Owners of private pools want the floor, the walls and the waterline cleaned without a cable in the water. An online brand needs a cordless tracked robotic pool cleaner for them. It travels by parcel, so it must arrive whole after rough handling. Most returns in this trade come from water in the electronics and from worn scrubbing parts. The owner should be able to empty the debris without tools, and a repairer should be able to change wearing parts without opening anything watertight.

The robot works in chlorinated or salted water and dries in the sun. One person lifts it out while it is still full of water. It must stop by itself out of the water. It charges from the brand's present charger, 29.4 V and 3 A, whose plug takes two 2 mm pins 6 mm apart.

| Target | Value |
|---|---|
| Volume | 20,000 a year |
| Price | under €900 in the shop, under €230 to make |
| Size | at most 420 × 400 × 280 mm |
| Mass, dry | at most 10 kg |
| Pool | up to 100 m² and 4 m deep; floor, walls, waterline |
| Running time | 1.8 h on a charge, at 65 W |
| Battery | 25.2 V nominal |
| Water through the filter | at least 10 m³/h |
| Debris held | 3 L, up to 3 kg |
| Finest sand caught | 0.2 mm |
| Lifting | 200 N upward where it is carried |
| Protection | IP68 at 4 m |
| Fingers | a 12 mm test finger can't reach the pump's moving parts |

# The design

**What the pool asks**

1. **Energy.** 65 W for 1.8 h is 117 Wh. A 25.2 V, 6.4 Ah lithium-ion pack holds 161 Wh and suits the 29.4 V charger.
2. **Depth.** 4 m of water is 0.39 bar. On a box lid of 235 × 102 mm that is 940 N, so the watertight volume should be small and compact.
3. **Walls.** Only friction holds the robot up there, so it must weigh almost nothing in water while something presses it to the wall.

**Where the pump, the debris and the dry parts go**

4. **One sealed box.** Three separately sealed motors would still need three shaft seals, plus a housing, a static joint and a cable entry each. One box has one gasket. It holds both track motors, the pump motor, the battery and the board, and serves the cost aim.
5. **Basket in front of the box, over the floor inlet.** A wide, shallow basket above the box would fit the height, but it would have to leave room for the propeller, and the water would need a duct from the floor up past the box. In front, water rises straight through a 175 × 22 mm slot into the basket. The pump draws it through the mesh and blows it out at the top.
6. **Mesh.** The 180 micron weave stops 0.2 mm sand. Four panels are moulded into the basket's walls and one is welded to its cover. A silicone flap holds the debris when the pump stops.

**Staying on the wall**

7. **Direct-driven propeller.** The job is much flow at little pressure, which suits an axial propeller. With 46 mm pitch, 2,800 rpm and 2,490 mm² of free duct it would move 19 m³/h without slip. I expect 13. The jet then pushes with ρQ²/A = 1000 × 0.0036² / 0.00264 = 4.9 N.
8. **Foam floats.** I estimate 8.6 kg and 8.5 L displaced, so about 1 N in water. The two floats over the brushes alone displace 0.6 L. Without them the robot would weigh about 7 N, more than the jet's push. More foam fills the nose and the space behind the side plates.

**Tracks and brushes from two motors**

9. **One gearmotor per track**, so the robot steers by speed difference. Each gives 0.7 N m at 70 rpm. A 17-tooth pinion on a 51-tooth gear makes that about 1.9 N m and 23 rpm, or 11 m/min. Pulling 3 kg of sand (18 N in water) up a steep slope of the floor needs at most about 0.7 N m per track; the rest serves brushes, seals and the flexing track. At the current limit a track gets 3.8 N m, a 50 N pull.
10. **Brushes geared from the wheels.** A brush motor would add a fourth shaft seal and a bridge. An idler gear drives each brush half at three times wheel speed. The price is that the brushes stand still when the tracks do.
11. **Pinion on the motor shaft alone.** An outer bearing would have to line up with the sealed box. At peak the tooth load is 105 N, 36 mm in front of the gearbox: 3,780 N mm on an 8 mm shaft is 75 MPa. Its maker must confirm that the gearbox bearing accepts this.
12. **No track tensioner.** The EPDM loop is moulded 13 mm short on an 839 mm run and stretches onto the wheels. That saves a sliding axle on each side.
13. **One wheel mould for all four wheels.** The front pair carries a gear that it doesn't need, which is cheaper than a second tool.
14. **Axles of 12 mm stainless steel.** Even 200 N on one wheel, 19 mm from its socket, gives 22 MPa. The acetal bushes run in water without grease.

**Opening, lifting and draining**

15. **Lid and latch.** The lid swings 110° and stays open by its weight. A sprung acetal latch opens with a finger, and the basket lifts straight out.
16. **Handle.** The grip lies 135 mm behind the middle, the handle's screws only 14 and 68 mm. So 200 N levers on the rear pair: 200 × 121 / 54 / 2 = 224 N each. The two rear deck screws, 88 mm behind the front ones, take 200 × 135 / 88 / 2 = 153 N each.
17. **Drain flaps.** Two flaps in the nose are shut by suction and swing open when the robot is lifted, so it sheds water.
18. **Knocks.** The track ribs reach 7 mm beyond the hull at both ends, so rubber meets walls and carton first there.

**How the pieces are made**

At 20,000 a year moulds pay, and screw bosses, hooks and snaps come free with them.

- Chassis and handle: PC-ABS, moulded, for toughness. Slides form the chassis's sides and drain openings.
- Shell, deck, lid and centre panel: ABS, moulded and painted. Trim, grille, duct, wheel covers and side plates: ABS, unpainted.
- Box: flame-retardant glass-filled PBT, 4.2 mm walls, moulded.
- Wheels, rollers, bushes, idler gears, latch, hinge arms and drain flaps: acetal, moulded.
- Pinions and brush gears: glass-filled PBT. Propeller: glass-filled PP. Basket: PP.
- Tracks and brush sleeves: EPDM, pressed and cured. Gasket, button boot and inlet flap: silicone, likewise.
- Axles and idler pins: headed from stainless wire.
- Motor flanges: die-cast aluminium, one form for all three motors.
- Bought: motors, shaft seals, battery, switch, sockets, sensors, grooved pins and screws.

**Leads that stay out of the way**

- The charging socket, the button and two infrared sensors plug into four sealed M8 sockets in the box lid. They can be changed with the box shut.
- Inside, plugged leads with spare length let the lid be raised and turned over.
- No cable crosses a moving joint.
- A water sensor keeps the drives off in air. A leak probe lies on the box's floor.

**Order of assembly**

1. Press axles and gear bushes into the chassis; fit the floor strip, drain flaps and brushes.
2. Build the box: battery and gearmotors in the base; board, pump motor and sockets in the lid. Close it on the gasket, add propeller and duct, and test for leaks.
3. Lower the box in and screw it from below; add pinions, brush gears and idlers from the sides.
4. Add floats, sensors and basket.
5. Join deck, handle, lid and shell; plug in the two upper leads; lower this top and screw it from the sides.
6. Fit wheels, rollers, tracks, covers and side plates, then grille and charging cap.

For service, brush sleeves unwrap in place, and wheels come off after the covers and tracks.

**Check against the brief**

- Volume: the processes suit 20,000 a year; cycle times for 80,000 wheels and 40,000 tracks have to be worked out.
- Price: not costed. One box, geared brushes, shared wheels and flanges, and no tensioner serve it.
- Size: met; 376 × 352 × 250 mm over side plates, tracks and charging cap, within 420 × 400 × 280 mm.
- Mass: estimated 8.6 kg, to be weighed.
- Pool area: 1.8 h at 11 m/min with a 175 mm inlet sweeps 210 m², two passes over 100 m²; to be tested.
- Walls and waterline: to be tested. With 5 N of jet it needs a friction of 0.2 to hang. The waterline itself is **missed** by calculation: with the brushes there, 0.4 L of their floats is in air, and so is that end of hull, tracks and brushes. So the robot weighs well over 5 N and needs a friction above 1. The floats must move away from that end, and a stronger jet must lift too; its push and angle have to be worked out. **Missed** with a basket full of sand: 18 N is too much, and the robot keeps to the floor. So the controller must start each run with the walls and waterline, while the basket is empty. Is that enough for the buyer?
- Running time: 161 Wh at 65 W is 2.5 h by calculation; to be tested.
- Battery and charger: met; 7 cells in series make 25.2 V and charge to 29.4 V, the socket bears 4 A, and its 2 mm pins stand 6 mm apart. Whether the plug's body fits the keyed 14 mm well has to be measured.
- Flow: 13 m³/h expected, to be tested.
- Debris: **missed** on volume. 226 × 88 × 143 mm is 2.8 L before the inlet throat takes its share. The basket, the top over it and the duct up to the grille must grow 20 mm taller: 226 × 88 × 163 mm is 3.2 L, which leaves 0.2 L for throat and corners, and 270 mm of height still fits. The shell's side view has to be worked out anew for this, and lid, deck, handle, latch and pump shaft must rise with it. Carrying 3 kg is to be tested.
- Sand: the 0.18 mm mesh stops it. **Missed** at the inlet and under the basket's cover: the basket can rise 0.4 mm off its seat, or the cover as far off the rim, and 0.2 mm grains pass such a gap. A soft lip at each place must close it. Its section is to be worked out: at the inlet it may push the basket up only lightly, as the latch lets go at 20 N, and under the cover it must get past the clips' tongues. Leakage past both is to be tested.
- Lifting: to be tested.
- IP68 at 4 m: to be tested. The shaft seals are rated for 1 bar, the panel sockets for 5 m. The water sensor, infrared sensors and plugs name no depth; their makers must confirm 4 m.
- Fingers: met by calculation, to be tested. With three bars between each two legs, the duct's side inlets would stop the full finger, but its tapered tip could still enter, and the propeller is only 3 mm above them. So there are six bars, with gaps of at most 4.7 mm. The tip is 3.8 mm thick at 1.4 mm from its end and gains 0.67 mm per mm, so it gets 1.4 + 0.9 / 0.67 = 2.7 mm past them. The gap under the duct's foot is 10 mm high, but 19 mm below the propeller. The inlets keep 1,200 mm² at the sides and 1,800 mm² under the foot, more than the duct's 2,490 mm²; the flow that the bars cost is to be tested. The grille is safe by calculation: its widest opening, 11.7 mm, stops the finger on top of the vanes, 26 mm above the propeller, and the tapered tip is only about 14 mm long.
- Rough handling in the parcel: to be tested.
- Chlorine, salt and sun: not shown. The unpainted ABS and PC-ABS need UV-stable grades; all outer materials have to be soaked and weathered.
- Stop out of the water: by the water sensor, to be tested.
- Wearing parts: tracks, wheels and brush sleeves are changed outside the box, battery and shaft seals only with it. The buyer must be asked whether that will do.

Trade-offs: the battery is changed together with the sealed box, the track can't be retightened as it ages, and only gearbox friction holds the tracks when power is off. How long the track keeps its 16 N of stretch has to be tested.

To the buyer: the model that follows has neither the taller basket, with the top and duct that go with it, nor the two soft lips, nor a cure for the waterline. All of them must be made before release.

design.py (build123d, millimetres) builds the pieces and their assembly, and ends with product, the parts list, where each made piece names the folder of its shop programs. Its other words: bodies: what moves as one, the first standing still; joins: how the copies of a body hold; joints: a tree, each at 0 in the pose drawn; stops: copies that meet at the end of a range; couples: gears, screws, belts and cables; rolls: how it runs on the floor; cables: drawn only; order: each copy with the way it comes from, and how far; show: about six seconds of the product at work; along: threaded on before the wire is fixed; limbs: a latch, tab or flap that bends as part of its piece; carries: the load of its use; yearly: how many are made in a year; spec: the ratings, loads, sizes and flows of such a product; drives: what moves each axis; tools: tool points with their payload. Part 1 of 4:

FILE: design.py
"""Cordless tracked pool cleaner. x runs across the tracks, the latch end faces -y, the handle end +y."""

import functools
from math import acos, atan2, copysign, cos, degrees, pi, radians, sin, sqrt, tan

from build123d import *


SIDES = (-1, 1)
UP, DOWN = (0, 0, 1), (0, 0, -1)
DRAFT = 0.7  # on walls, ribs and bosses
SEAM = 0.3  # between covers
SKIN = 3  # wall of shell, deck and lid

# Thread-forming screws: pilot hole, clearance hole, boss
SMALL_PILOT, SMALL_CLEAR, SMALL_BOSS = 2.3, 3.2, 6.2  # 2.9 screw
LARGE_PILOT, LARGE_CLEAR, LARGE_BOSS = 2.7, 3.9, 7.4  # 3.5 screw
SMALL_BOX_PILOT, LARGE_BOX_PILOT = 2.4, 2.9  # wider in the glass-filled box, whose bosses would crack

# Tracks and wheels
AXLE_Z = 85
WHEEL_X, WHEEL_W, WHEEL_R = 149, 34, 74  # inner face, width, radius over the teeth
WHEEL_WEB, RIM_WALL, COVER_SKIRT = 3.8, 3.4, 11
WHEEL_TEETH, TRACK_RIBS = 38, 67
BAND, LUG_H, TRACK_STRETCH = 5, 4, 13  # the loop is moulded so much shorter than its run, which stretches it with 16 N
RIM_R = WHEEL_R - LUG_H - 0.3
PITCH_R = WHEEL_R + 0.35 * BAND
PITCH = 2 * pi * PITCH_R / WHEEL_TEETH
WHEEL_Y = (TRACK_RIBS - WHEEL_TEETH) * PITCH / 4
HUB_D, HUB_L = 22, 25.5
ROLLER_R = 17
ROLLER_Z = AXLE_Z - WHEEL_R + LUG_H + ROLLER_R
AXLE_D, AXLE_L, AXLE_THREAD, AXLE_THREAD_L, AXLE_DRILL, AXLE_DRILL_L = 12, 45, 5, 12, 4.2, 15  # leaves its wheel 1 of end play
AXLE_HEAD_D, AXLE_HEAD, KNURL_D, KNURL_L = 16, 2.5, 12.3, 14
AXLES = [(-WHEEL_Y, AXLE_Z), (WHEEL_Y, AXLE_Z), (0, ROLLER_Z)]
BUSH_D, BUSH_L, BUSH_FLANGE_D, BUSH_FLANGE, BUSH_KEYS, BUSH_KEY_W = 16, 6, 20, 1.5, 18.4, 2.4
WHEEL_RIBS, RIB_T, RIB_H, TIE_R, TIE_T, WEB_HOLE_R, WEB_HOLE_D = 10, 2.8, 22.5, 44.3, 2.6, 56, 14
COVER_X, COVER_R, COVER_H, COVER_WALL, COVER_SPOKES = WHEEL_X + WHEEL_W, 73.5, 5, 2.8, 5
PLATE_X, PLATE_WALL = COVER_X + 0.5, 3.2
PLATE_POSTS, PLATE_HOOKS, POST_D, HOOK_W = (-12, 12), (-27, 27), 12, 12  # heights from the axles

# Gears
MODULE, HUB_TEETH, SMALL_TEETH, FACE = 1.5, 51, 17, 8
GEAR_X, PINION_HUB = WHEEL_X - FACE - 1.5, 16
HUB_MESH, SMALL_MESH = MODULE * (HUB_TEETH + SMALL_TEETH) / 2, MODULE * SMALL_TEETH
MOTOR_Z = 100
MOTOR_Y = WHEEL_Y - sqrt(HUB_MESH**2 - (MOTOR_Z - AXLE_Z) ** 2)
BRUSH_R, BRUSH_ARM = 34.5, 59  # over the fins; from the drive axle
BRUSH_Z = BRUSH_R - 1.5  # the floor bends the fins by so much
BRUSH_Y = WHEEL_Y + sqrt(BRUSH_ARM**2 - (AXLE_Z - BRUSH_Z) ** 2)
IDLER_ANGLE = atan2(BRUSH_Z - AXLE_Z, BRUSH_Y - WHEEL_Y) + acos((HUB_MESH**2 + BRUSH_ARM**2 - SMALL_MESH**2) / (2 * HUB_MESH * BRUSH_ARM))
IDLER_Y, IDLER_Z = WHEEL_Y + HUB_MESH * cos(IDLER_ANGLE), AXLE_Z + HUB_MESH * sin(IDLER_ANGLE)
IDLER_PIN, IDLER_PIN_L, IDLER_PIN_X, IDLER_BORE = 8, 13.5, 133, 6.7
IDLER_HEAD_D, IDLER_HEAD, IDLER_KNURL_L = 11.5, 1, 6

# Brushes
BRUSH_X, BRUSH_L, CORE_D, BRUSH_FINS, BRUSH_HEX, BRUSH_PIN = 4.5, 126, 40, 10, 9, 8
TUCK_R, TUCK_W = 22.6, 9  # the T-rib that holds the edges of the sleeve
SUPPORT_W, SUPPORT_FOOT, SUPPORT_SCREWS = 8, 3, (-13, 13)

# Chassis
SPLIT_Z, FLOOR_Z, ROOF_Z, HULL = 91, 15, 70, 4  # black below SPLIT_Z; the roof of the brush bay; wall
NOSE_Y, NOSE_R, END_Y = 167, 62, 169  # the latch end, its round, and the rims beside the tracks
WALL_X, ROOM_X, SIDE_X = 135.5, 131.3, 146  # side wall outside and inside, and the rims
BAY = [(80.5, FLOOR_Z), (83, 48), (98, ROOF_Z)]  # front of the brush bay
INLET_Y, INLET_W, INLET_L = -72, 175, 22  # under the floor
STRIP_Y, STRIP_W, STRIP_SCREWS = -98, 230, (-95, -32, 32, 95)
STRIP_SECTION = [(5, 0), (-8, 0), (-7.8, -11), (-6.4, -11), (-5.6, -2), (5, -2)]
SHELL_SCREWS, SHELL_SINK = [(-144, 103), (-75, 139), (75, 139), (144, 103)], 1.2  # y, z; sunk clear of the wheels, and reached through their holes
WELL_Z, WALL_RIBS, RIB_Z = 44, (-116, -66, 112, 134), 135
GUIDE_X, GUIDE_T, GUIDE_PLAY, FRONT_GUIDE_Z, BACK_GUIDE_Z = 85, 3.4, 0.6, 88, 106  # ribs that lead the basket to its seat
FLAP_X, FLAP_W, FLAP_Y, FLAP_Z = 64, 98, -165, 75
FLAP_FROM, FLAP_TO, FLAP_SWING = 14, 37, 45  # degrees round the nose; how far it opens
KNUCKLE_X, KNUCKLE_W, KNUCKLE_R, TRUNNION_D, FLAP_SCREW_X = 39, 10, 8, 4, 27.6  # from the flap's middle
TRUNNION_X, POCKET_BACK, STOP_T = FLAP_SCREW_X + 3.2, KNUCKLE_R + 0.6, 2
FLAP_SEAT, FLAP_KEEPER_L, FLAP_KEEPER_W, FLAP_KEEPER_T = FLAP_Y - 0.6, 10, 8, 2.8  # the keeper under each screw lies in a recess, and spans the trunnion
STOP_H = (POCKET_BACK - STOP_T * cos(radians(FLAP_SWING))) / sin(radians(FLAP_SWING))  # the lug that meets the back of the pocket
SENSOR_X, SENSOR_Y, SENSOR_Z, SENSOR_W, SENSOR_H, SENSOR_EARS = 108, 156, 88, 20, 10, (-16, 16)
FLOAT_X, FLOAT_Y, FLOAT_W, FLOAT_L, FLOAT_H = 46, 131, 78, 54, 85
NOSE_FLOAT = [(-119, 91), (-119.6, 58), (-158, 58), (-160.4, 66), (-161.5, 77), (-162, 91), (-161.5, 116), (-158.5, 128), (-152.5, 139), (-146, 145), (-120, 145)]
NOSE_FLOAT_W, PEG_X, PEG_Y, PEG_Z, PEG_D = 258, FLAP_X + KNUCKLE_X, -157, 106, 4.4
SIDE_FLOAT = (-22, 67)  # heights from the axles

# Shell: its side view from one end to the crown, as arcs: the radius, and how far the face looks up at the arc's end
SHELL = [(135, 17), (40, 60), (140, 80)]
BAND_X, ARCH_Y, ARCH_Z = ROOM_X + 1.4, 140, 132  # where the rims begin; the opening behind the wheels
WELL_X, WELL_Y, HATCH_X, HATCH_Y = 124, -140, 108, 122  # openings under lid and deck
RECESS_Y, RECESS_Z, RECESS_W, RECESS_SLOPE = -148, 105, 52, 36  # finger recess: back, foot, width there, lean of its sides
TAB_Z, LIP_Z = 125, 140

# Creases of the lid, from the middle outward: each is half a U, from the seam to the middle of the latch end
LID_Y = -17
PANEL_RISE = 0.16
PANEL_Z = 222  # the panel's seat at the seam
PANEL_EDGE = [(64, LID_Y, 224), (60, -50, 220), (54, -81, 215), (43, -99, 211), (23, -105, 210), (0, -106, 210)]
TRIM_IN = [(73, LID_Y, 226), (68, -52, 222), (60, -86, 215), (47, -106, 210), (26, -112, 208), (0, -114, 208)]
TRIM_OUT = [(84, LID_Y, 224), (78, -59, 219), (69, -99, 209), (56, -124, 201), (30, -132, 198), (0, -134, 198)]
TERRACE_IN = [(96, LID_Y, 217), (91, -62, 212), (82, -104, 201), (66, -131, 191), (35, -140, 188), (0, -142, 188)]
TERRACE_OUT = [(112, LID_Y, 215), (107, -66, 207), (98, -112, 193), (79, -140, 180), (42, -151, 173), (0, -155, 172)]
LEDGE_IN = [(128, LID_Y, 197), (124, -68, 190), (115, -116, 179), (93, -142, 168), (49, -152, 161), (0, -157, 159)]
LEDGE_OUT = [(133, LID_Y, 195), (129, -69, 188), (120, -118, 177), (96, -143, 165), (50, -153, 157), (0, -158, 155)]
SHOULDER_IN = [(135, LID_Y, 187), (131, -70, 183), (122, -119, 173), (98, -144, 162), (51, -154, 152), (0, -159, 150)]
SHOULDER_OUT = [(144, LID_Y, 179), (139, -70, 177), (128, -121, 168), (101, -146, 157), (53, -155, 144), (0, -160, 142)]
LID_SKIRT = [(145, LID_Y, 150), (140, -71, 146), (129, -123, 134), (103, -149, 120), (55, -162, 114), (0, -167, 113)]
TRIM_T, TRIM_PROUD = 2.2, 1.2
TRIM_SCREWS = [(71, -62, 210), (22, -123, 194)]  # x, y, and the end of the boss
PANEL_SCREWS = [(55, -32), (27, -95.5)]

# Creases of the deck, from the seam to the middle of the handle end
DECK_Y, DECK_Z = -16.5, 224
DECK_FLAT = [(x, y, DECK_Z) for x, y in ((64, DECK_Y), (68, 28), (73, 62), (62, 79), (32, 83), (0, 84))]
RIDGE_IN = [(71, DECK_Y, 227), (74, 28, 226), (77, 66, 223), (66, 83, 221), (34, 87, 221), (0, 88, 221)]
RIDGE_OUT = [(84, DECK_Y, 226), (84, 29, 225), (83, 71, 221), (72, 87, 216), (37, 92, 215), (0, 93, 215)]
RIDGE_FOOT = [(95, DECK_Y, 218), (95, 30, 218), (94, 76, 214), (80, 93, 206), (41, 97, 204), (0, 98, 204)]
SCOOP = [(95.8, DECK_Y, 201), (95.8, 30, 200), (95.4, 81, 197), (82, 101, 191), (43, 105, 185), (0, 106, 183)]  # room for the fingers behind the grip
SEAT_IN = [(96, DECK_Y, 197), (96, 30, 196), (96, 86, 193), (86, 113, 188), (46, 122, 181), (0, 124, 179)]
SEAT_OUT = [(128, DECK_Y, 197), (128, 40, 195), (126, 98, 191), (110, 128, 184), (59, 143, 174), (0, 147, 171)]
DECK_LEDGE = [(133, DECK_Y, 196), (133, 42, 193), (131, 103, 187), (115, 133, 179), (61, 148, 169), (0, 152, 166)]
DECK_STEP = [(135, DECK_Y, 187), (135, 43, 185), (134, 105, 177), (118, 136, 168), (62, 151, 159), (0, 155, 156)]
DECK_SHOULDER = [(144, DECK_Y, 180), (144, 45, 178), (143, 110, 167), (125, 142, 154), (65, 156, 143), (0, 159, 139)]
DECK_SKIRT = [(145, DECK_Y, 150), (145, 46, 148), (144, 112, 137), (126, 145, 124), (66, 160, 113), (0, 163, 109)]
DECK_SCREWS = [(120, 0, 179), (118, 88, 173)]  # x, y, and the pad on the shell
OUTLET_Y, OUTLET_D, TONGUE_R = 5, 62, 37
COLLAR_D, COLLAR_Z, GRILLE_BARB_W = 59.8, 212, 10  # the bore that the grille snaps into
PORT_X, PORT_Y, PORT_Z = 55, 60, DECK_Z - 1  # charging socket on the left, button on the right
SOCKET_D, SOCKET_FLAT = 16, 15

# Handle: the edges of its top
HANDLE_IN = [(97, DECK_Y, 220), (97, 30, 221), (97, 86, 221), (87, 114, 219), (47, 126, 221), (0, 128, 222)]
HANDLE_OUT = [(112, DECK_Y, 219), (112, 36, 220), (111, 92, 221), (97, 122, 218), (53, 138, 221), (0, 141, 222)]
HANDLE_WALL = 3.8
GRIP_W, GRIP_Z = 168, 207  # the hand's opening
HANDLE_SCREWS = [(108, 14, 198), (108, 68, 196)]  # x, y, and the pad on the deck
HANDLE_VENTS = [(104, 92, 105), (51, 132, 172)]  # x, y, and the way the slot lies
GRIP_RIBS, SPIGOT = range(-70, 71, 14), 1  # and how deep a boss stands in its pad

# Room for the lid's swing
DECK_RELIEF, HANDLE_RELIEF = (DECK_Z - 0.6, 10, 1.1), (HANDLE_OUT[0][2] - 0.6, 5, 0.7)  # the faces that lean back at the seam: top, height, set-back
TONGUE_LEAN = 5  # the edge of the deck's tongue leans back too, in degrees

# Hinge and latch
HINGE_X, HINGE_Y, HINGE_Z, HINGE_PIN = 76, 18, 214, 4
ARM_W, ARM_R, ARM_T, ARM_ANGLE, ARM_SEAT, ARM_FOOT, ARM_SCREW_X, ARM_SCREW_Y = 10, 42, 3.6, 98, 211, 3.2, 5.5, -42
CHEEK_X, KEEPER_Y, KEEPER_T = 7.2, HINGE_Y + 11, 3.5
LID_SWING = 110  # it passes over centre at 101, and stands open by its weight
LATCH_Y, LATCH_Z, LATCH_W, LATCH_T, LATCH_END, LATCH_FOOT = -151.4, 166, 22, 1.6, 122, 3
LATCH_SCREW_Y, LATCH_SCREWS, CATCH_Z = -143, (-6, 6), 135.6
LATCH_ROOT, LATCH_TAIL, LATCH_RAMP, LATCH_SWING = 158, 10, 5, 6

# Basket, 2.8 litres inside
BASKET_Y, BASKET_Z, BASKET_W, BASKET_L, BASKET_R, BASKET_WALL, BASKET_DRAFT = -87.5, 27, 228, 90, 26, 2.6, 1.2  # at its foot
BASKET_TOP, BASKET_SLOPE = 173, 19  # height in the middle; degrees
THROAT_Z, MESH_T, VALVE_T, VALVE_BODY, VALVE_LAP = 46, 0.3, 1, 3, 4.5
VALVE_Y, VALVE_SCREWS = INLET_Y - INLET_L / 2 - 5, (-70, 0, 70)
CLIPS, CLIP_W, CLIP_DROP, CLIP_TAB = (-44, 44), 12, 11, 21
HOLD_DOWN_X, HOLD_DOWN_Z, HOLD_DOWN_W, HOLD_DOWN_L = 80, 179, 18, 14  # level pads under the lid's posts
GRAB_W, GRAB_H, LID_T, SKIRT_H = 88, 22, 2.4, 14  # the cover's handle, wall and skirt

# Sealed box
BOX_Y, BOX_W, BOX_L, BOX_R, BOX_WALL = 25, 235, 102, 12, 4.2  # at its flange
BOX_Z, BOX_SPLIT, BOX_TOP, FLANGE_W, FLANGE_T = 25, 124, 156, 10.5, 4
GROOVE_W, GROOVE_DEEP, CORD = 3.8, 2.3, 3
BOX_SCREWS = [(x, BOX_Y + s * (BOX_L / 2 + 6.4)) for s in SIDES for x in (-100, -50, 0, 50, 100)] + [(s * (BOX_W / 2 + 6.4), y) for s in SIDES for y in (-14, 17, 68)]
BOX_FEET = [(x, y) for x in (-100, 100) for y in (-6, 58)]
FOOT_D, FOOT_SOCKET = 9, 3  # the two front feet stand in sockets of the chassis
BOX_DOWELS, DOWEL_D = [(s * 75, BOX_Y + s * (BOX_L / 2 + 6.2)) for s in SIDES], 4
BOX_DRAFT = 0.6
PAD_X = BOX_W / 2 - BOX_WALL - (BOX_SPLIT - MOTOR_Z) * tan(radians(BOX_DRAFT))  # the wall's inner face at the gearmotors' axis
MOTOR_FLANGE, MOTOR_SPIGOT, FLANGE_FLAT = 4.6, 1.5, 19.5
MOTOR_X = PAD_X - MOTOR_FLANGE
PUMP_Z = BOX_TOP - BOX_WALL - MOTOR_FLANGE
MOTOR_PCD, MOTOR_THREAD, MOTOR_THREAD_L, PILOT_D, PILOT_H, SHAFT_D, SHAFT_FLAT = 32, 4, 8, 25, 2.5, 8, 7  # the face of a 42 mm planetary gearbox; the pump motor has the same
SEAL_D, SEAL_W, SEAL_AT = 16, 7, MOTOR_FLANGE + MOTOR_SPIGOT  # shaft seal 8 x 16 x 7
GEARBOX_D, GEARBOX_L, CAN_D, CAN_L, ENCODER_D, ENCODER_L, DRIVE_SHAFT, DRIVE_FLAT = 42, 50, 36, 30, 32, 13, 22, 7.5
GEARMOTOR_L = GEARBOX_L + CAN_L + ENCODER_L
PUMP_D, PUMP_L, PUMP_SHAFT, PUMP_FLAT = 48, 65, 48, 10
BATTERY_Y, BATTERY_W, BATTERY_L, BATTERY_H, BATTERY_PAD = 20, 132, 70, 39, 3
CLAMP_X, CLAMP_W, CLAMP_Z = 79, 24, 41
PROBE_X, PROBE_W, PROBE_L, PROBE_H = 100, 12, 20, 4
BOARD_X, BOARD_Y, BOARD_Z, BOARD_W, BOARD_L, BOARD_T = 67, 14, 139, 84, 64, 1.6
BOARD_HOLES = [(sx * (BOARD_W / 2 - 4.5), sy * (BOARD_L / 2 - 4.5)) for sx in SIDES for sy in SIDES]
BOARD_PLUGS = {"battery": (10, 1), "pump": (-35, -16.5), "right motor": (-17, -3), "left motor": (-33, -3), "leak probe": (-22, -27.5),
               "charger": (-28, BOARD_L / 2), "water sensor": (-18.6, BOARD_L / 2), "button": (-7, BOARD_L / 2), "left sensor": (10, BOARD_L / 2), "right sensor": (28, BOARD_L / 2)}  # x, y from its middle
ENTRY_Y, ENTRIES = 58, {"charger": -18, "water sensor": 11, "button": 40, "left sensor": 69, "right sensor": 98}  # in the box's lid, a spanner's width apart
BOX_SOCKETS = [x for job, x in ENTRIES.items() if job != "water sensor"]
ENTRY_WALL, ENTRY_H, ENTRY_TAIL, LEAD = 2, 4, 7, 3.5  # M12 x 1 panel fittings: their wall, their reach above and below the lid's top; the leads
LEAD_Y, LEAD_Z = BOX_Y + BOX_L / 2 + LEAD / 2, BOX_SPLIT + 10  # the left sensor's lead lies in notches of the lid's ribs

# Pump
DUCT_D, DUCT_Z, DUCT_TOP, DUCT_FOOT, DUCT_SCREW_R = 58, 182, 208, 166, 39
DUCT_LEGS, DUCT_SPIGOT = (90, 210, 330), 0.8
PROP_D, PROP_H, PROP_BLADES, PROP_PITCH, PROP_SWEEP, BLADE_T = DUCT_D - 2, 15, 3, 46, 84, 2.2
PROP_Z = PUMP_Z + PUMP_SHAFT - PUMP_FLAT
GRILLE_TOP, GRILLE_FOOT, VANE_Z = DECK_Z + 3, DUCT_TOP + 0.6, 213


# ---------------------------------------------------------------- shapes that many pieces share


def lean(height, angle=DRAFT):
    return abs(height) * tan(radians(angle))


def rod(at, way, d, length):
    return Solid.make_cylinder(d / 2, length, Plane(at, z_dir=way))


def boss(tip, way, d, length, angle=DRAFT):
    """A drafted boss: d across at its tip, and wider along way, toward its root."""
    return Solid.make_cone(d / 2, d / 2 + lean(length, angle), length, Plane(tip, z_dir=way))


def cored(mouth, way, d, depth):
    """A pilot hole, as its tapered core pin leaves it."""
    return Solid.make_cone(d / 2 + 0.05, d / 2 + 0.05 - lean(depth), depth, Plane(mouth, z_dir=way))


def brick(x, y, z):
    return Solid.make_box(abs(x[1] - x[0]), abs(y[1] - y[0]), abs(z[1] - z[0]), Plane((min(x), min(y), min(z))))


def block(x, y, w, l, r, z0, z1, angle=DRAFT):
    """A drafted block about x, y: w by l with corners r at z0, narrowing toward z1 (widening if the angle is negative)."""
    rims = []
    for z, less in ((z0, 0), (z1, lean(z1 - z0, angle))):
        with BuildSketch() as rim:
            if r:
                RectangleRounded(w - 2 * less, l - 2 * less, r - less)
            else:
                Rectangle(w - 2 * less, l - 2 * less)
        rims.append(Pos(x, y, z) * rim.face().outer_wire())
    return Solid.make_loft(rims, ruled=True)


def prism(plane, corners, start, end):
    """A polygon on a plane, drawn out along its normal."""
    outline = Wire.make_polygon([plane.offset(start).from_local_coords(c) for c in corners])
    return Solid.extrude(Face(outline), plane.z_dir * (end - start))


def turned(corners):
    """A polygon of (r, z), turned about z."""
    return Solid.revolve(Face(Wire.make_polygon([(r, 0, z) for r, z in corners])), 360, Axis.Z)


def both(places):
    """Places on the right, and their twins on the left."""
    return [(s * x, *rest) for s in SIDES for x, *rest in places]


def polar(r, angle, x=0, y=0):
    return x + r * cos(radians(angle)), y + r * sin(radians(angle))


def inset(half, inward, down=0):
    """A crease moved toward the middle of its U, and down."""
    moved, way = [], 1 if half[-1][1] > half[0][1] else -1
    for k, (x, y, z) in enumerate(half):
        (xa, ya, _), (xb, yb, _) = half[max(k - 1, 0)], half[k + 1] if k + 1 < len(half) else (-half[k - 1][0], *half[k - 1][1:])
        nx, ny = (-1, 0) if k == 0 else tuple(Vector(way * (ya - yb), way * (xb - xa)).normalized())[:2]
        moved.append((x + nx * inward, y + ny * inward, z - down))
    return moved


def level(half, z, rise=0):
    """A crease laid into a plane that is z high at the seam and rises along y."""
    return [(x, y, z + (y - half[0][1]) * rise) for x, y, _ in half]


def between(a, b, share):
    return [tuple(u + (v - u) * share for u, v in zip(p, q)) for p, q in zip(a, b)]


def creased(halves, ring=False):
    """A solid ruled between U-shaped creases: a band if they close to a ring, else capped flat inside the first and the last."""
    lines = [[*half, *((-x, y, z) for x, y, z in half[-2::-1])] for half in halves]
    edges = [Edge.make_spline(line, parameters=list(range(len(line)))) for line in lines]
    faces = [Face.make_surface_from_curves(a, b) for a, b in zip(edges, edges[1:] + edges[:ring])]
    right, left = [line[0] for line in lines], [line[-1] for line in lines]
    if ring:
        faces += [Face(Wire.make_polygon(end)) for end in (right, left)]
    else:
        faces += [Face(Wire([edges[k], Edge.make_line(left[k], right[k])])) for k in (0, -1)]
        faces.append(Face(Wire.make_polygon(right + left[::-1])))
    return Solid(Shell(faces)).fix()


def gear_outline(teeth, less=0):
    """Involute teeth at 20 degrees with 0.3 of backlash a pair, smaller all round by less; a tooth points along x."""
    pitch = MODULE * teeth / 2
    base, tip, root = pitch * cos(radians(20)), pitch + MODULE - less, pitch - 1.25 * MODULE - less
    unroll = lambda r: tan(acos(min(base / r, 1))) - acos(min(base / r, 1))
    half = lambda r: degrees((pi * MODULE / 2 - 0.15) / (2 * pitch) + unroll(pitch) - unroll(r) - 1.1 * less / r)
    foot = max(base, root + 0.3)
    step, edges = 360 / teeth, []
    for at in (k * step for k in range(teeth)):
        rise, fall = ([polar(r, at + s * half(r)) for r in (foot, pitch, tip)] for s in SIDES)
        gap = [fall[0], polar(root, at + half(foot) + step / 20), polar(root, at + step - half(foot) - step / 20), polar(foot, at + step - half(foot))]
        edges += [Edge.make_three_point_arc(*rise), Edge.make_line(rise[2], fall[2]), Edge.make_three_point_arc(*fall[::-1]), *(Edge.make_line(a, b) for a, b in zip(gap, gap[1:]))]
    return Face(Wire(edges))


def flatted(d, flat, z0, z1, angle=0, sides=(1,)):
    """A round with a flat on its +x side, or on both; as a hole it widens from z1 to its mouth at z0."""
    form = boss((0, 0, z1), DOWN, d, z1 - z0, angle) if angle else rod((0, 0, z0), UP, d, z1 - z0)
    return form - [prism(Plane.XZ, [(s * (flat - d / 2 + lean(z1 - z0, angle)), z0), (s * d, z0), (s * d, z1), (s * (flat - d / 2), z1)], -d, d) for s in sides]


def lead_in(mouth, way, d, size=0.6):
    """The chamfer at the mouth of a hole that runs along way."""
    return Solid.make_cone(d / 2 + size, d / 2 - 0.1, size + 0.1, Plane(mouth, z_dir=way))


def tapered_hexagon(*sections):
    """Ruled through sections of (across flats, z)."""
    return Solid.make_loft([Wire.make_polygon([(*polar(across / sqrt(3), a), z) for a in range(0, 360, 60)]) for across, z in sections], ruled=True)


def hexagon(across, z0, z1):
    return prism(Plane.XY, [polar(across / sqrt(3), a) for a in range(0, 360, 60)], z0, z1)


# ---------------------------------------------------------------- shell, deck, handle and lid


def shell_side(inward, foot=0):
    """The shell's side view, moved inward, closed at the height foot."""
    at, start, arcs = (END_Y, SPLIT_Z), DRAFT, []
    for r, end in SHELL:
        centre = polar(-r, start, *at)
        arcs.append([polar(r - inward, a, *centre) for a in (start, (start + end) / 2, end)])
        at, start = polar(r, end, *centre), end
    crown = at[0] / cos(radians(start))
    (y, z), (u, v) = arcs[0][0], arcs[-1][2]
    with BuildSketch() as side:
        with BuildLine():
            for s in SIDES:
                for arc in arcs:
                    ThreePointArc([(s * a, b) for a, b in arc])
            ThreePointArc((u, v), (0, at[1] + crown * (1 - sin(radians(start))) - inward), (-u, v))
            Polyline((-y, z), (-y - 1, foot), (y + 1, foot), (y, z))
        make_face()
    return side.face()


@functools.cache
def under_shell(inward):
    """All that lies under the shell's top, across the whole width."""
    return Solid.extrude(Plane.YZ.offset(-200) * shell_side(inward), (400, 0, 0))


def shell_x(z, inward=0):
    return SIDE_X - inward - (z - SPLIT_Z) * lean(1)


def recess(more, y0, y1, foot=RECESS_Z):
    """The trapezoid of the finger recess, from y0 to y1."""
    half = lambda z: RECESS_W / 2 + more / cos(radians(RECESS_SLOPE)) + lean(z - RECESS_Z + 20, RECESS_SLOPE) - lean(20, RECESS_SLOPE)
    return prism(Plane.XZ, [(-half(foot), foot), (half(foot), foot), (half(160), 160), (-half(160), 160)], -y0, -y1)


def finger_room(more):
    """The recess with its leaning back and sloping floor, larger all round by more."""
    back, floor = RECESS_Y + more, RECESS_Z - more
    section = [(-180, floor - 3), (back - 1, floor + 5), (back + 0.5, 165), (-180, 165)]
    return prism(Plane.YZ, section, -90, 90) & recess(more, -185, -130, RECESS_Z - 12)


def shell_body(inward, foot):
    """The shell's outer form, moved inward: the apron at the latch end stands back between the two rims."""
    with BuildPart() as body:
        add(under_shell(inward))
        add(prism(Plane.XZ, [(s * shell_x(z, inward), z) for s, z in ((-1, foot), (1, foot), (1, 200), (-1, 200))], -200, 200), mode=Mode.INTERSECT)
        nose = inward - NOSE_Y
        between_rims = block(0, -NOSE_Y, 2 * (BAND_X + inward), 60, 0, foot - 2, 200, -1)
        add(prism(Plane.YZ, [(-190, foot - 1), (nose, foot - 1), (nose, SPLIT_Z), (nose + lean(60, 1.5), SPLIT_Z + 60), (-190, SPLIT_Z + 60)], -200, 200) & between_rims, mode=Mode.SUBTRACT)
    return body.part


def arch(more=0):
    """The opening in the shell's sides, for axles and gears."""
    with BuildPart() as opening:
        with BuildSketch(Plane.YZ):
            with Locations((0, ARCH_Z - 60)):
                RectangleRounded(2 * (ARCH_Y + more), 120 + 2 * more, 45 + more)
        extrude(amount=200, both=True)
    return opening.part


def sensor_notches(more=0):
    return [block(s * SENSOR_X, END_Y, SENSOR_W + 1.2 + 2 * more, 24, 0, SPLIT_Z - 2, SPLIT_Z + SENSOR_H + 0.5 + more, 1) for s in SIDES]


def recess_lips():
    """Beside the latch they close the recess behind the lid's tab, so that the pump draws through the inlet."""
    corners = [(LATCH_W / 2 + 1, RECESS_Y + 1), (LATCH_W / 2 + 1, RECESS_Y - 7.6), (32, RECESS_Y - 6.2), (54, RECESS_Y - 2.6), (54, RECESS_Y + 1)]
    return [prism(Plane.XY, [(s * x, y) for x, y in corners], LIP_Z, LIP_Z + 2.2) for s in SIDES]


def boss_socket(seat):
    """The flared hollow in a pad that centres the end of a boss."""
    return boss(seat, UP, LARGE_BOSS + 0.25, SPIGOT + 0.1, 20)


def make_shell():
    with BuildPart() as shell:
        add(shell_body(0, SPLIT_Z))
        add(shell_body(SKIN, SPLIT_Z - 5) - finger_room(SKIN), mode=Mode.SUBTRACT)
        add([finger_room(0), arch(), *sensor_notches()], mode=Mode.SUBTRACT)
        add(recess_lips())
        with BuildSketch(Plane.XY.offset(ARCH_Z + 5)):  # the basket's well, and the hatch under the deck
            with Locations((0, (WELL_Y + DECK_Y) / 2 - 3)):
                RectangleRounded(2 * WELL_X, DECK_Y - WELL_Y - 6, 36)
            with Locations((0, (HATCH_Y - 70) / 2)):
                RectangleRounded(2 * HATCH_X, HATCH_Y + 70, 30)
        extrude(amount=60, mode=Mode.SUBTRACT)
        add([block(x, y, 13, 13, 6, z - 7.5, z + SPIGOT) - under_shell(SKIN / 2) for x, y, z in both(DECK_SCREWS)])  # pads for the deck
        add([cut for x, y, z in both(DECK_SCREWS) for cut in (boss((x, y, z - SKIN), DOWN, 8, 10), rod((x, y, z - 5), UP, LARGE_CLEAR, 6), boss_socket((x, y, z)))], mode=Mode.SUBTRACT)
        add([rod((s * (shell_x(z) - deep), y, z), (s, 0, 0), d, 8) for s in SIDES for y, z in SHELL_SCREWS for d, deep in ((LARGE_CLEAR, 5), (LARGE_BOSS, SHELL_SINK))], mode=Mode.SUBTRACT)
        add(block(0, RECESS_Y + 3, LATCH_W + 7, 2.2, 0, 160, CATCH_Z - 10, 0.55) & under_shell(SKIN / 2))  # the latch catches in a blind pocket
        add(brick((-LATCH_W / 2 - 1, LATCH_W / 2 + 1), (RECESS_Y - 3, RECESS_Y + 2), (CATCH_Z - 7.6, CATCH_Z)), mode=Mode.SUBTRACT)
    return shell.part


DECK = [DECK_FLAT, RIDGE_IN, RIDGE_OUT, RIDGE_FOOT, SCOOP, SEAT_IN, SEAT_OUT, DECK_LEDGE, DECK_STEP, DECK_SHOULDER, DECK_SKIRT]


def deck_lining(depth):
    """The deck's creases, that far inside its skin."""
    return [inset(c, depth * (k > 1), depth) for k, c in enumerate(DECK)]


@functools.cache
def under_deck(depth):
    return creased([*deck_lining(depth), level(inset(DECK_SKIRT, depth - 1), 80)])


def hinge_cheeks():
    return [s * HINGE_X + t * CHEEK_X for s in SIDES for t in SIDES]


def seam_bevel(z, height, back):
    """The bevel along the seam, which lets the lid swing past."""
    return prism(Plane.YZ, [(DECK_Y - 0.2, z - height), (DECK_Y + back, z), (DECK_Y + back + 6, z + 6), (DECK_Y - 1, z + 6)], -150, 150)


def make_deck():
    under, keeper = DECK_Z - SKIN, HINGE_Z - HINGE_PIN / 2 - 0.1
    with BuildPart() as deck:
        add(creased(DECK + deck_lining(SKIN)[::-1]))
        add(under_shell(-SEAM), mode=Mode.SUBTRACT)
        add(seam_bevel(*DECK_RELIEF), mode=Mode.SUBTRACT)
        add([boss((0, OUTLET_Y, under), UP, 2 * TONGUE_R, SKIN, -TONGUE_LEAN), boss((0, OUTLET_Y, COLLAR_Z), UP, COLLAR_D + 5, under - COLLAR_Z + 1)])
        add([rod((0, OUTLET_Y, COLLAR_Z), DOWN, COLLAR_D + 5, 3) & brick((-40, 40), (OUTLET_Y + s * (GRILLE_BARB_W / 2 + 0.4), OUTLET_Y + s * 9), (0, DECK_Z)) for s in SIDES])  # keep the swirl from turning the grille
        add([boss((s * PORT_X, PORT_Y, PORT_Z - SKIN), UP, 35, 2) for s in SIDES])
        # inside: bosses for the shell, and the cheeks that hold the hinge pins
        inside = [boss(at, UP, LARGE_BOSS, 25) for at in both(DECK_SCREWS)]
        inside += [block(x, HINGE_Y + 2, 2.6, 18, 0, keeper, DECK_Z + 3, -DRAFT) + boss((x, KEEPER_Y, keeper), UP, SMALL_BOSS, 15) for x in hinge_cheeks()]
        add([solid & under_deck(SKIN / 2) for solid in inside])
        add([boss((x, y, z + SPIGOT), DOWN, 11.4, 7) - under_deck(SKIN / 2) for x, y, z in both(HANDLE_SCREWS)])
        cuts = [boss((0, OUTLET_Y, COLLAR_Z), UP, COLLAR_D, 17), rod((0, OUTLET_Y, COLLAR_Z), DOWN, COLLAR_D, 4)]
        cuts += [boss((s * PORT_X, PORT_Y, PORT_Z), UP, d, 6, 10) for s, d in ((-1, 32), (1, 28))]
        cuts += [Pos(-PORT_X, PORT_Y) * flatted(SOCKET_D + 0.2, SOCKET_FLAT + 0.2, under - 3, under + 3), rod((PORT_X, PORT_Y, under - 3), UP, 19.2, 6)]  # panel holes; a flat keeps the socket from turning with its cap
        cuts += [cored(at, UP, LARGE_PILOT, 16) for at in both(DECK_SCREWS)]
        cuts += [cut for x, y, z in both(HANDLE_SCREWS) for cut in (boss((x, y, z - SKIN), DOWN, 8, 6), rod((x, y, z - 4), UP, LARGE_CLEAR, 5), boss_socket((x, y, z)))]
        for x in hinge_cheeks():
            cuts += [cored((x, KEEPER_Y, keeper), UP, SMALL_PILOT, 8.5), rod((x - 2, HINGE_Y, HINGE_Z), (1, 0, 0), HINGE_PIN + 0.2, 4)]
            cuts.append(brick((x - 2, x + 2), (HINGE_Y - HINGE_PIN / 2 - 0.1, HINGE_Y + HINGE_PIN / 2 + 0.1), (keeper - 1, HINGE_Z)))
        add(cuts, mode=Mode.SUBTRACT)
    return deck.part


def handle_section(depth):
    """The handle's creases from its inner foot over the top to its outer foot, that far inside its skin."""
    inner, outer = inset(SEAT_IN, -0.5, -SEAM), inset(SEAT_OUT, 0, -SEAM)
    return [
        inset(inner, -depth),
        inset(HANDLE_IN, -depth, 1.2 + depth * 0.6),
        inset(HANDLE_IN, -1.2 - depth * 0.7, depth),
        inset(HANDLE_OUT, 0.6 + depth * 0.4, depth),
        inset(HANDLE_OUT, depth * 0.8 - 1, 1 + depth * 0.6),
        inset(outer, 0.1 + depth * 1.15, -1.5),
        inset(outer, depth * 1.1, -depth * 0.35),
    ]


def grip_opening(more=0):
    with BuildPart() as opening:
        with BuildSketch(Plane.XZ.offset(-95)) as outline:
            Polygon(*[(s * (GRIP_W / 2 + more + out), z) for s, out, z in ((-1, 14, 165), (1, 14, 165), (1, 0, GRIP_Z + more), (-1, 0, GRIP_Z + more))], align=None)
            fillet(outline.vertices().group_by(Axis.Y)[-1], 14 + more)
        extrude(amount=-90)
    return opening.part


@functools.cache
def handle_room(depth):
    """The channel inside the handle, open below."""
    section = handle_section(depth)
    return creased([inset(section[0], 0, 8), *section, inset(section[-1], 0, 8)], ring=True)


def make_handle():
    foot = SEAT_IN[0][2] + 3 * SEAM
    with BuildPart() as handle:
        add(creased(handle_section(0) + handle_section(HANDLE_WALL)[::-1], ring=True))
        inside = [boss(at, UP, LARGE_BOSS, 26) for at in both(HANDLE_SCREWS)]
        inside += [block(x, 130, 2.2, 40, 0, GRIP_Z - 1, DECK_Z, -DRAFT) for x in GRIP_RIBS]  # flush ribs, on which the fingers bear
        inside += [block(s * 112, DECK_Y + 1, 40, 3.6, 0, foot, DECK_Z, -DRAFT) for s in SIDES]  # end walls
        add([solid & handle_room(SKIN / 2) for solid in inside])
        add(prism(Plane.YZ, [(DECK_Y - 1, foot + 1.5), (DECK_Y, foot + 1.5), (DECK_Y + lean(30), foot + 31.5), (DECK_Y - 1, foot + 31.5)], -150, 150), mode=Mode.SUBTRACT)
        add([grip_opening(), seam_bevel(*HANDLE_RELIEF)], mode=Mode.SUBTRACT)
        add([cored(at, UP, LARGE_PILOT, HANDLE_IN[0][2] - 2 - at[2]) for at in both(HANDLE_SCREWS)], mode=Mode.SUBTRACT)
        add([Pos(s * x, y) * Rot(0, 0, s * a) * block(0, 0, 6, 3.6, 1.7, GRIP_Z + 8, GRIP_Z + 18, -DRAFT) for s in SIDES for x, y, a in HANDLE_VENTS], mode=Mode.SUBTRACT)  # vents let the air out
    return handle.part


PANEL_PLANE = Plane((0, LID_Y, PANEL_Z), x_dir=(1, 0, 0), z_dir=(0, -PANEL_RISE, 1))
PANEL_LEDGE = level(inset(PANEL_EDGE, 5), PANEL_Z, PANEL_RISE)
TRIM_SEAT = [inset(TRIM_IN, 0.2, TRIM_T - TRIM_PROUD), inset(TRIM_OUT, -0.2, TRIM_T - TRIM_PROUD)]
LID_SLOPES = [inset(TRIM_OUT, -2.4, 1.4), TERRACE_IN, TERRACE_OUT, LEDGE_IN, LEDGE_OUT, SHOULDER_IN, SHOULDER_OUT, LID_SKIRT]
LID = [PANEL_LEDGE, level(inset(PANEL_EDGE, 0.1), PANEL_Z, PANEL_RISE), inset(PANEL_EDGE, 0, -0.3), inset(TRIM_IN, 2.2), inset(TRIM_IN, 0.3), *TRIM_SEAT, inset(TRIM_OUT, -0.3, 0.1), *LID_SLOPES]


def lid_lining(depth):
    """The lid's creases, that far inside its skin."""
    ledge = [inset(PANEL_LEDGE, 0, depth * 0.8), level(inset(PANEL_EDGE, -depth * 0.7), PANEL_Z - depth * 0.8, PANEL_RISE)]
    return [*ledge, inset(TRIM_SEAT[0], 0, depth * 0.9), inset(TRIM_SEAT[1], depth * 0.4, depth * 0.9), *(inset(c, depth, depth * 0.9) for c in LID_SLOPES[1:])]


@functools.cache
def under_lid(depth):
    return creased([*lid_lining(depth), level(inset(LID_SKIRT, depth - 1), 80)])


def tab(less=0):
    """The tab of the lid, which hangs in the finger recess."""
    return recess(-0.8 - less, -185, RECESS_Y - 1, TAB_Z + less)


def arm_screws():
    return [s * HINGE_X + t * ARM_SCREW_X for s in SIDES for t in SIDES]


def panel_places():
    return [PANEL_PLANE.from_local_coords((x, y - LID_Y, 0)) for x, y in both(PANEL_SCREWS)]


def make_lid():
    with BuildPart() as lid:
        add(creased(LID + lid_lining(SKIN)[::-1], ring=True))
        add(brick((-150, 150), (-200, 0), (100, TAB_Z)), mode=Mode.SUBTRACT)
        add(under_shell(-SEAM) - tab(), mode=Mode.SUBTRACT)
        # inside: bosses for arms and latch, cups for the trim's bosses, ears for the panel's
        inside = [boss((x, ARM_SCREW_Y, ARM_SEAT), UP, SMALL_BOSS, 16) for x in arm_screws()]
        inside += [block(s * HINGE_X, ARM_SCREW_Y / 2 - 10.5, 2.2, 20, 0, ARM_SEAT, DECK_Z + 3, -DRAFT) for s in SIDES]
        inside += [boss((x, LATCH_SCREW_Y, LATCH_Z), UP, SMALL_BOSS, 26) for x in LATCH_SCREWS]
        inside += [boss((x, y, z - 2.2), UP, SMALL_BOSS + 4.4, 18) for x, y, z in both(TRIM_SCREWS)]
        inside += [boss((x, y, z - 9.2), UP, SMALL_BOSS + 4.4, 14) for x, y, z in panel_places()]
        inside += [block(s * HOLD_DOWN_X, BASKET_Y, w, l, 0, HOLD_DOWN_Z + 0.4, DECK_Z, -0.55) for s in SIDES for w, l in ((12, 1.4), (1.4, 8))]  # hold the basket down on the inlet
        add([solid & under_lid(SKIN / 2) for solid in inside])
        cuts = [cored((x, ARM_SCREW_Y, ARM_SEAT), UP, SMALL_PILOT, 7.4) for x in arm_screws()]
        cuts += [cored((x, LATCH_SCREW_Y, LATCH_Z), UP, SMALL_PILOT, 16.5) for x in LATCH_SCREWS]
        for x, y, z in both(TRIM_SCREWS) + [(x, y, z - 7) for x, y, z in panel_places()]:
            cuts += [boss((x, y, z), UP, SMALL_BOSS + 0.4, 16), rod((x, y, z - 3), UP, SMALL_CLEAR, 4)]
        add(cuts, mode=Mode.SUBTRACT)
    return lid.part


def trim_section():
    inner, outer = between(*TRIM_SEAT, 0.015), between(*TRIM_SEAT, 0.985)
    return [inner, inset(inner, -0.05, 0.6 - TRIM_T), inset(inner, -0.7, -TRIM_T), inset(outer, 0.7, -TRIM_T - 0.2), inset(outer, 0.05, 0.5 - TRIM_T), outer]


@functools.cache
def under_trim(rise):
    inner, outer = (inset(between(*TRIM_SEAT, share), 0, -rise) for share in (-0.3, 1.3))
    return creased([inner, outer, inset(outer, 0, 30), inset(inner, 0, 30)], ring=True)


def make_trim():
    with BuildPart() as trim:
        add(creased(trim_section(), ring=True))
        add([boss(at, UP, SMALL_BOSS, 18) & under_trim(TRIM_T / 2) for at in both(TRIM_SCREWS)])
        add([cored(at, UP, SMALL_PILOT, 8) for at in both(TRIM_SCREWS)], mode=Mode.SUBTRACT)
    return trim.part


def over_panel_seat(rise):
    return prism(PANEL_PLANE, [(-120, -130), (120, -130), (120, 40), (-120, 40)], rise, 60)


def make_panel():
    front = PANEL_EDGE[-1]
    with BuildPart() as panel:
        add(creased([level(inset(PANEL_EDGE, 0.45), PANEL_Z + 5, PANEL_RISE), level(inset(PANEL_EDGE, SEAM), PANEL_Z, PANEL_RISE)]))
        with BuildSketch(Plane.YZ):  # the crown
            with BuildLine():
                crown = ThreePointArc((LID_Y + 2, DECK_Z + 0.4), PANEL_EDGE[2][1:], (front[1] - 2, front[2] - 0.5))
                Polyline(crown @ 1, (front[1] - 2, 240), (LID_Y + 2, 240), crown @ 0)
            make_face()
        extrude(amount=80, both=True, mode=Mode.SUBTRACT)
        add(boss((0, OUTLET_Y, 210), UP, 2 * TONGUE_R + 1.8, 20), mode=Mode.SUBTRACT)
        add([boss((x, y, z - 7), UP, SMALL_BOSS, 8) for x, y, z in panel_places()])
        add([cored((x, y, z - 7), UP, SMALL_PILOT, 7.9) for x, y, z in panel_places()], mode=Mode.SUBTRACT)
    return panel.part


# ---------------------------------------------------------------- chassis and running gear

NOSE = (NOSE_R - NOSE_Y + 0.5, FLOOR_Z + NOSE_R)  # y, z of the centre of the nose's round
SOCKET_X = WHEEL_X - BUSH_FLANGE - 0.2  # the end of the axle sockets
SEAT_X = GEAR_X - BUSH_FLANGE - 0.6  # the face that the gears' bushes sit on
IDLER_SEAT = GEAR_X - 0.3  # the end of the boss that holds the idler gear's pin


@functools.cache
def hull(inward):
    """The tub's side view, moved inward, drawn across the whole width and open to the top."""
    with BuildPart() as tub:
        with BuildSketch(Plane.YZ):
            with BuildLine():
                nose = RadiusArc((NOSE[0] - NOSE_R, NOSE[1]), (NOSE[0], FLOOR_Z), -NOSE_R)
                Polyline(nose @ 1, *BAY, (END_Y - lean(SPLIT_Z - ROOF_Z), ROOF_Z), (END_Y, SPLIT_Z), (END_Y + 2, 200), (-NOSE_Y - 2, 200), (-NOSE_Y, SPLIT_Z), nose @ 0)
            make_face()
            if inward:
                offset(amount=-inward, kind=Kind.INTERSECTION)
        extrude(amount=200, both=True)
    return tub.part


def chassis_side(inward=0):
    """The lower part of a side wall, which the rim follows."""
    y, r = -NOSE[0], END_Y + NOSE[0] - 0.4 - inward
    with BuildSketch() as side:
        with BuildLine():
            arcs = [RadiusArc((s * (y + r), NOSE[1]), (s * y, NOSE[1] - r), s * r) for s in SIDES]
            Line(arcs[0] @ 1, arcs[1] @ 1)
            Polyline(arcs[0] @ 0, (inward - END_Y, SPLIT_Z + inward), (END_Y - inward, SPLIT_Z + inward), arcs[1] @ 0)
        make_face()
    return side.sketch


def room(more=0):
    """Between the side walls, as the core leaves it."""
    return prism(Plane.XZ, [(s * (ROOM_X + more + lean(z - FLOOR_Z, 0.55)), z) for s, z in ((-1, FLOOR_Z), (1, FLOOR_Z), (1, 200), (-1, 200))], -200, 200)


def drain_windows():
    """Six windows behind each flap."""
    low, high = (NOSE[1] - NOSE_R * sin(radians(a)) for a in (FLAP_TO - 5, FLAP_FROM + 5))
    pitch = (FLAP_W - 8) / 6
    return [Plane.XZ * block(s * FLAP_X + (k - 2.5) * pitch, (low + high) / 2, pitch - 2, high - low + 1, 0, NOSE_Y + 1, 140, 1) for s in SIDES for k in range(6)]


def bay_room():
    """Between the side walls from below, as the cavity leaves it."""
    return prism(Plane.XZ, [(s * (ROOM_X + lean(SPLIT_Z - z, 0.55)), z) for s, z in ((-1, 0), (1, 0), (1, SPLIT_Z + 1), (-1, SPLIT_Z + 1))], -200, 200) - hull(1)


def flap_pads():
    """Inside the nose: behind the flaps' screws and trunnions, and round the pockets of their knuckles."""
    pads = [block(s * FLAP_X + t * (FLAP_SCREW_X + 2), -NOSE_Y + 4.2, 12, 6.4, 0, 60, FLAP_Z + 4) for s in SIDES for t in SIDES]
    pads += [block(s * FLAP_X + t * (KNUCKLE_X - 0.5), FLAP_Y + POCKET_BACK - 4, KNUCKLE_W + 8, 14, 0, 40, FLAP_Z + STOP_H + 3.2) for s in SIDES for t in SIDES]
    return [pad & hull(1) for pad in pads]


def flap_seats():
    """Under the four screws of the flaps: x points to the knuckle, z out of the nose."""
    return [Plane((s * FLAP_X + t * FLAP_SCREW_X, FLAP_SEAT, FLAP_Z), x_dir=(t, 0, 0), z_dir=(0, -1, 0)).location for s in SIDES for t in SIDES]


def basket_guides():
    """Ribs all round the well. They follow the basket's taper, and their tops slope to lead it in."""
    back = BASKET_Y + BASKET_L / 2
    ribs = [(block(s * (ROOM_X - 10), y, 26, GUIDE_T, 0, FLOOR_Z + 1, RIB_Z, 0.55), RIB_Z) for s in SIDES for y in WALL_RIBS if y < back]
    ribs += [(block(s * GUIDE_X, back + 7, GUIDE_T, 16, 0, FLOOR_Z + 1, BACK_GUIDE_Z, 0.55), BACK_GUIDE_Z) for s in SIDES]
    ribs.append((block(0, 18 - NOSE_Y, GUIDE_T, 38, 0, FLOOR_Z + 1, FRONT_GUIDE_Z, 0.55), FRONT_GUIDE_Z))
    more = lambda z: lean(z - BASKET_Z, BASKET_DRAFT) + GUIDE_PLAY - 1
    funnel = lambda z: block(0, BASKET_Y, BASKET_W + 2 * more(z), BASKET_L + 2 * more(z), BASKET_R + more(z), z - 18, z + 1, -25)
    return [(rib & hull(1)) - basket_form(-GUIDE_PLAY, FLOOR_Z) - funnel(z) for rib, z in ribs]


def keyways(z0, z1):
    """The slots for a bush's two keys."""
    return brick((-BUSH_KEYS / 2 - 0.2, BUSH_KEYS / 2 + 0.2), (-BUSH_KEY_W / 2 - 0.1, BUSH_KEY_W / 2 + 0.1), (z0, z1))

def make_chassis():
    floor, roof, apron = FLOOR_Z + HULL, ROOF_Z + HULL, SKIN + SEAM - NOSE_Y
    with BuildPart() as wall:  # one side wall with what it carries, drawn with z along x
        with BuildSketch(Plane.XY.offset(ROOM_X - 3)):
            add(chassis_side())
            add(shell_side(SKIN + SEAM, SPLIT_Z - 6))
            Polygon((-190, SPLIT_Z), (apron, SPLIT_Z), (apron + lean(60, 1.5), SPLIT_Z + 60), (-190, SPLIT_Z + 60), align=None, mode=Mode.SUBTRACT)
        extrude(amount=WALL_X - ROOM_X + 3, dir=UP)
        add(Solid.make_loft([Pos(0, 0, x) * chassis_side(less).face().outer_wire() for x, less in ((WALL_X, 0.001), (SIDE_X, lean(SIDE_X - WALL_X)))], ruled=True)
            - Solid.make_loft([Pos(0, 0, x) * chassis_side(less).face().outer_wire() for x, less in ((WALL_X - 1, 2.8), (SIDE_X + 1, 2.6))], ruled=True)
            - block(0, SPLIT_Z + 20, 400, 40, 0, WALL_X - 1, SIDE_X + 1, -DRAFT))
        for y, z in AXLES:
            add(boss((y, z, SOCKET_X), DOWN, AXLE_D + 6.4, SOCKET_X - WALL_X))
            add([Pos(y, z) * Rot(0, 0, a) * block(0, 0, 34 if y else 26, 2.2, 0, WALL_X, SOCKET_X - 3) for a in (45, 135)])
        add([boss((y, z, x), DOWN, d, x - WALL_X) for y, z, x, d in ((MOTOR_Y, MOTOR_Z, GEAR_X - 1, PINION_HUB + 7), (BRUSH_Y, BRUSH_Z, SEAT_X, BUSH_D + 5), (IDLER_Y, IDLER_Z, IDLER_SEAT, IDLER_PIN + 7))])
        add([boss((y, z, shell_x(z, SKIN) - 0.05), DOWN, LARGE_BOSS, shell_x(z, SKIN) - WALL_X) for y, z in SHELL_SCREWS])
        add([boss((0, AXLE_Z + z, WALL_X + 3), DOWN, POST_D + 4.6, 3) for z in PLATE_POSTS])
        cuts = [rod((y, z, ROOM_X - 4), UP, KNURL_D - 0.08, 25) for y, z in AXLES]
        cuts += [rod((MOTOR_Y, MOTOR_Z, ROOM_X - 4), UP, PINION_HUB + 1.6, 15), lead_in((MOTOR_Y, MOTOR_Z, GEAR_X - 1), DOWN, PINION_HUB + 1.6)]
        cuts += [rod((IDLER_Y, IDLER_Z, IDLER_PIN_X), UP, IDLER_PIN - 0.08, 10), lead_in((IDLER_Y, IDLER_Z, IDLER_SEAT), DOWN, IDLER_PIN, 0.3)]
        cuts += [Pos(BRUSH_Y, BRUSH_Z) * cut for cut in (rod((0, 0, ROOM_X - 4), UP, BUSH_D, 15), lead_in((0, 0, SEAT_X), DOWN, BUSH_D, 0.4), keyways(ROOM_X - 4, SIDE_X - 5))]
        cuts += [cored((y, z, shell_x(z, SKIN)), DOWN, LARGE_PILOT, shell_x(z, SKIN) - WALL_X + 1.7) for y, z in SHELL_SCREWS]
        cuts += [rod((0, AXLE_Z + z, WALL_X), UP, POST_D + 0.5, 4) for z in PLATE_POSTS]
        cuts += [block(0, AXLE_Z + z - copysign(1.2, z), HOOK_W + 0.6, 4.8, 0, ROOM_X - 4, WALL_X + 1, -DRAFT) for z in PLATE_HOOKS]
        add(cuts, mode=Mode.SUBTRACT)
    right = Plane.YZ * wall.part
    with BuildPart() as chassis:
        add([right, mirror(right, Plane.YZ, mode=Mode.PRIVATE)])
        add(bay_room(), mode=Mode.SUBTRACT)
        add((hull(0) - hull(HULL + 1)) & brick((-WALL_X + 1.5, WALL_X - 1.5), (-200, 200), (0, SPLIT_Z)))
        add((hull(HULL) + brick((-200, 200), (-200, 200), (SPLIT_Z, 200))) & room(), mode=Mode.SUBTRACT)
        # on the floor and on the roof of the brush bay
        add(block(0, INLET_Y, INLET_W + 11, INLET_L + 11, 5, FLOOR_Z + 1, BASKET_Z))
        add([block(x, BASKET_Y, 2.2, 60, 0, FLOOR_Z + 1, BASKET_Z) for x in (-96, 96)])
        back = BASKET_Y + BASKET_L / 2 + 2.2
        add(block(0, back, 2 * ROOM_X + 2, 3, 0, FLOOR_Z + 1, WELL_Z))  # the basket's well
        add([block(s * (BASKET_W / 2 + 2.4), back - 48, 3, 96, 0, FLOOR_Z + 1, WELL_Z) & hull(1) for s in SIDES])
        add([block(s * (ROOM_X - 5), y, 16, GUIDE_T, 0, FLOOR_Z + 1, RIB_Z, 0.55) & hull(1) for s in SIDES for y in WALL_RIBS if y > back])
        add(basket_guides())
        for (x, y), slot in zip(BOX_FEET[::2], (0, 1)):  # a round socket and a slot locate the box
            add(block(x, y, FOOT_D + 6 + slot, FOOT_D + 6, FOOT_D / 2 + 2.9, FLOOR_Z + 1, floor + FOOT_SOCKET))
            add([block(x, y, FOOT_D + 0.15 + slot, FOOT_D + 0.15, FOOT_D / 2, z, floor + 4, -a) for z, a in ((floor, DRAFT), (floor + 1.5, 25))], mode=Mode.SUBTRACT)
        add([boss((x, STRIP_Y, floor + 6.4), DOWN, SMALL_BOSS, 7) for x in STRIP_SCREWS])
        add([boss((s * SENSOR_X + x, SENSOR_Y, SENSOR_Z), DOWN, SMALL_BOSS, SENSOR_Z - roof + 1) for s in SIDES for x in SENSOR_EARS])
        add([block(s * FLOAT_X, FLOAT_Y, FLOAT_W + 4, FLOAT_L + 4, 6, roof - 1, roof + 12) - block(s * FLOAT_X, FLOAT_Y, FLOAT_W - 0.8, FLOAT_L - 0.8, 4, roof, roof + 13, -DRAFT) for s in SIDES])
        add([boss((0, BRUSH_Y + y, roof + 9), DOWN, LARGE_BOSS, 10) for y in SUPPORT_SCREWS])
        add(flap_pads())
        add([boss((s * PEG_X, PEG_Y, PEG_Z), DOWN, PEG_D, PEG_Z - FLAP_Z - STOP_H - 2) for s in SIDES])  # pegs for the nose's float
        cuts = [block(0, INLET_Y, INLET_W + 5.6, INLET_L + 5.6, 2.4, BASKET_Z + 0.1, floor), block(0, INLET_Y, INLET_W, INLET_L, 2, floor + 1, FLOOR_Z - 1, -3)]
        cuts.append(block(0, INLET_Y, INLET_W + 5.4, INLET_L + 5.4, 2.4, BASKET_Z - 2.6, BASKET_Z + 0.1, -28))  # the socket's flared mouth
        cuts += [cored((x, STRIP_Y, FLOOR_Z), UP, SMALL_PILOT, 8.5) for x in STRIP_SCREWS]
        cuts += [rod((x, y, FLOOR_Z - 1), UP, LARGE_CLEAR, 6) for x, y in BOX_FEET]
        cuts += [cored((0, BRUSH_Y + y, ROOF_Z), UP, LARGE_PILOT, 11) for y in SUPPORT_SCREWS]
        cuts += [cored((s * SENSOR_X + x, SENSOR_Y, SENSOR_Z), DOWN, SMALL_PILOT, 13) for s in SIDES for x in SENSOR_EARS]
        add(cuts, mode=Mode.SUBTRACT)
        # the latch end: drain windows, and for each knuckle a blind pocket, a groove for its trunnion, and a keeper's recess and screw hole
        cuts = drain_windows()
        for s in SIDES:
            for t in SIDES:
                low, high = FLAP_Z - KNUCKLE_R - 5.6, FLAP_Z + STOP_H + 0.7
                cuts.append(Plane.XZ * block(s * FLAP_X + t * KNUCKLE_X, (low + high) / 2, KNUCKLE_W + 1.2, high - low, 0, NOSE_Y + 1, -FLAP_Y - POCKET_BACK))
                x = s * FLAP_X + t * (TRUNNION_X + 2.4)
                cuts.append(rod((x - 2.6, FLAP_Y, FLAP_Z), (1, 0, 0), TRUNNION_D + 0.4, 5.2) + brick((x - 2.6, x + 2.6), (FLAP_Y - 4, FLAP_Y), (FLAP_Z - TRUNNION_D / 2 - 0.2, FLAP_Z + TRUNNION_D / 2 + 0.2)))
        for seat in flap_seats():
            cuts += [seat * block(1.2, 0, FLAP_KEEPER_L + 1.3, FLAP_KEEPER_W + 0.3, 0, 0, 3, -2), seat * cored((0, 0, 0), DOWN, SMALL_PILOT, 8)]
        add(cuts, mode=Mode.SUBTRACT)
    return chassis.part


def on_nose(out, angle):
    """y, z of a place that stands out from the nose's round, so many degrees under its centre."""
    return polar(NOSE_R + out, 180 + angle, *NOSE)


def nose_band(inner, outer, x0, x1, z0, z1):
    """A piece of the ring round the nose, from x0 to x1 and from z0 to z1."""
    with BuildPart() as band:
        with BuildSketch(Plane.YZ.offset(x0)):
            with Locations(NOSE):
                Circle(NOSE_R + outer)
                Circle(NOSE_R + inner, mode=Mode.SUBTRACT)
            Polygon((-200, z0), (NOSE[0], z0), (NOSE[0], z1), (-200, z1), align=None, mode=Mode.INTERSECT)
        extrude(amount=x1 - x0, dir=(1, 0, 0))
    return band.part
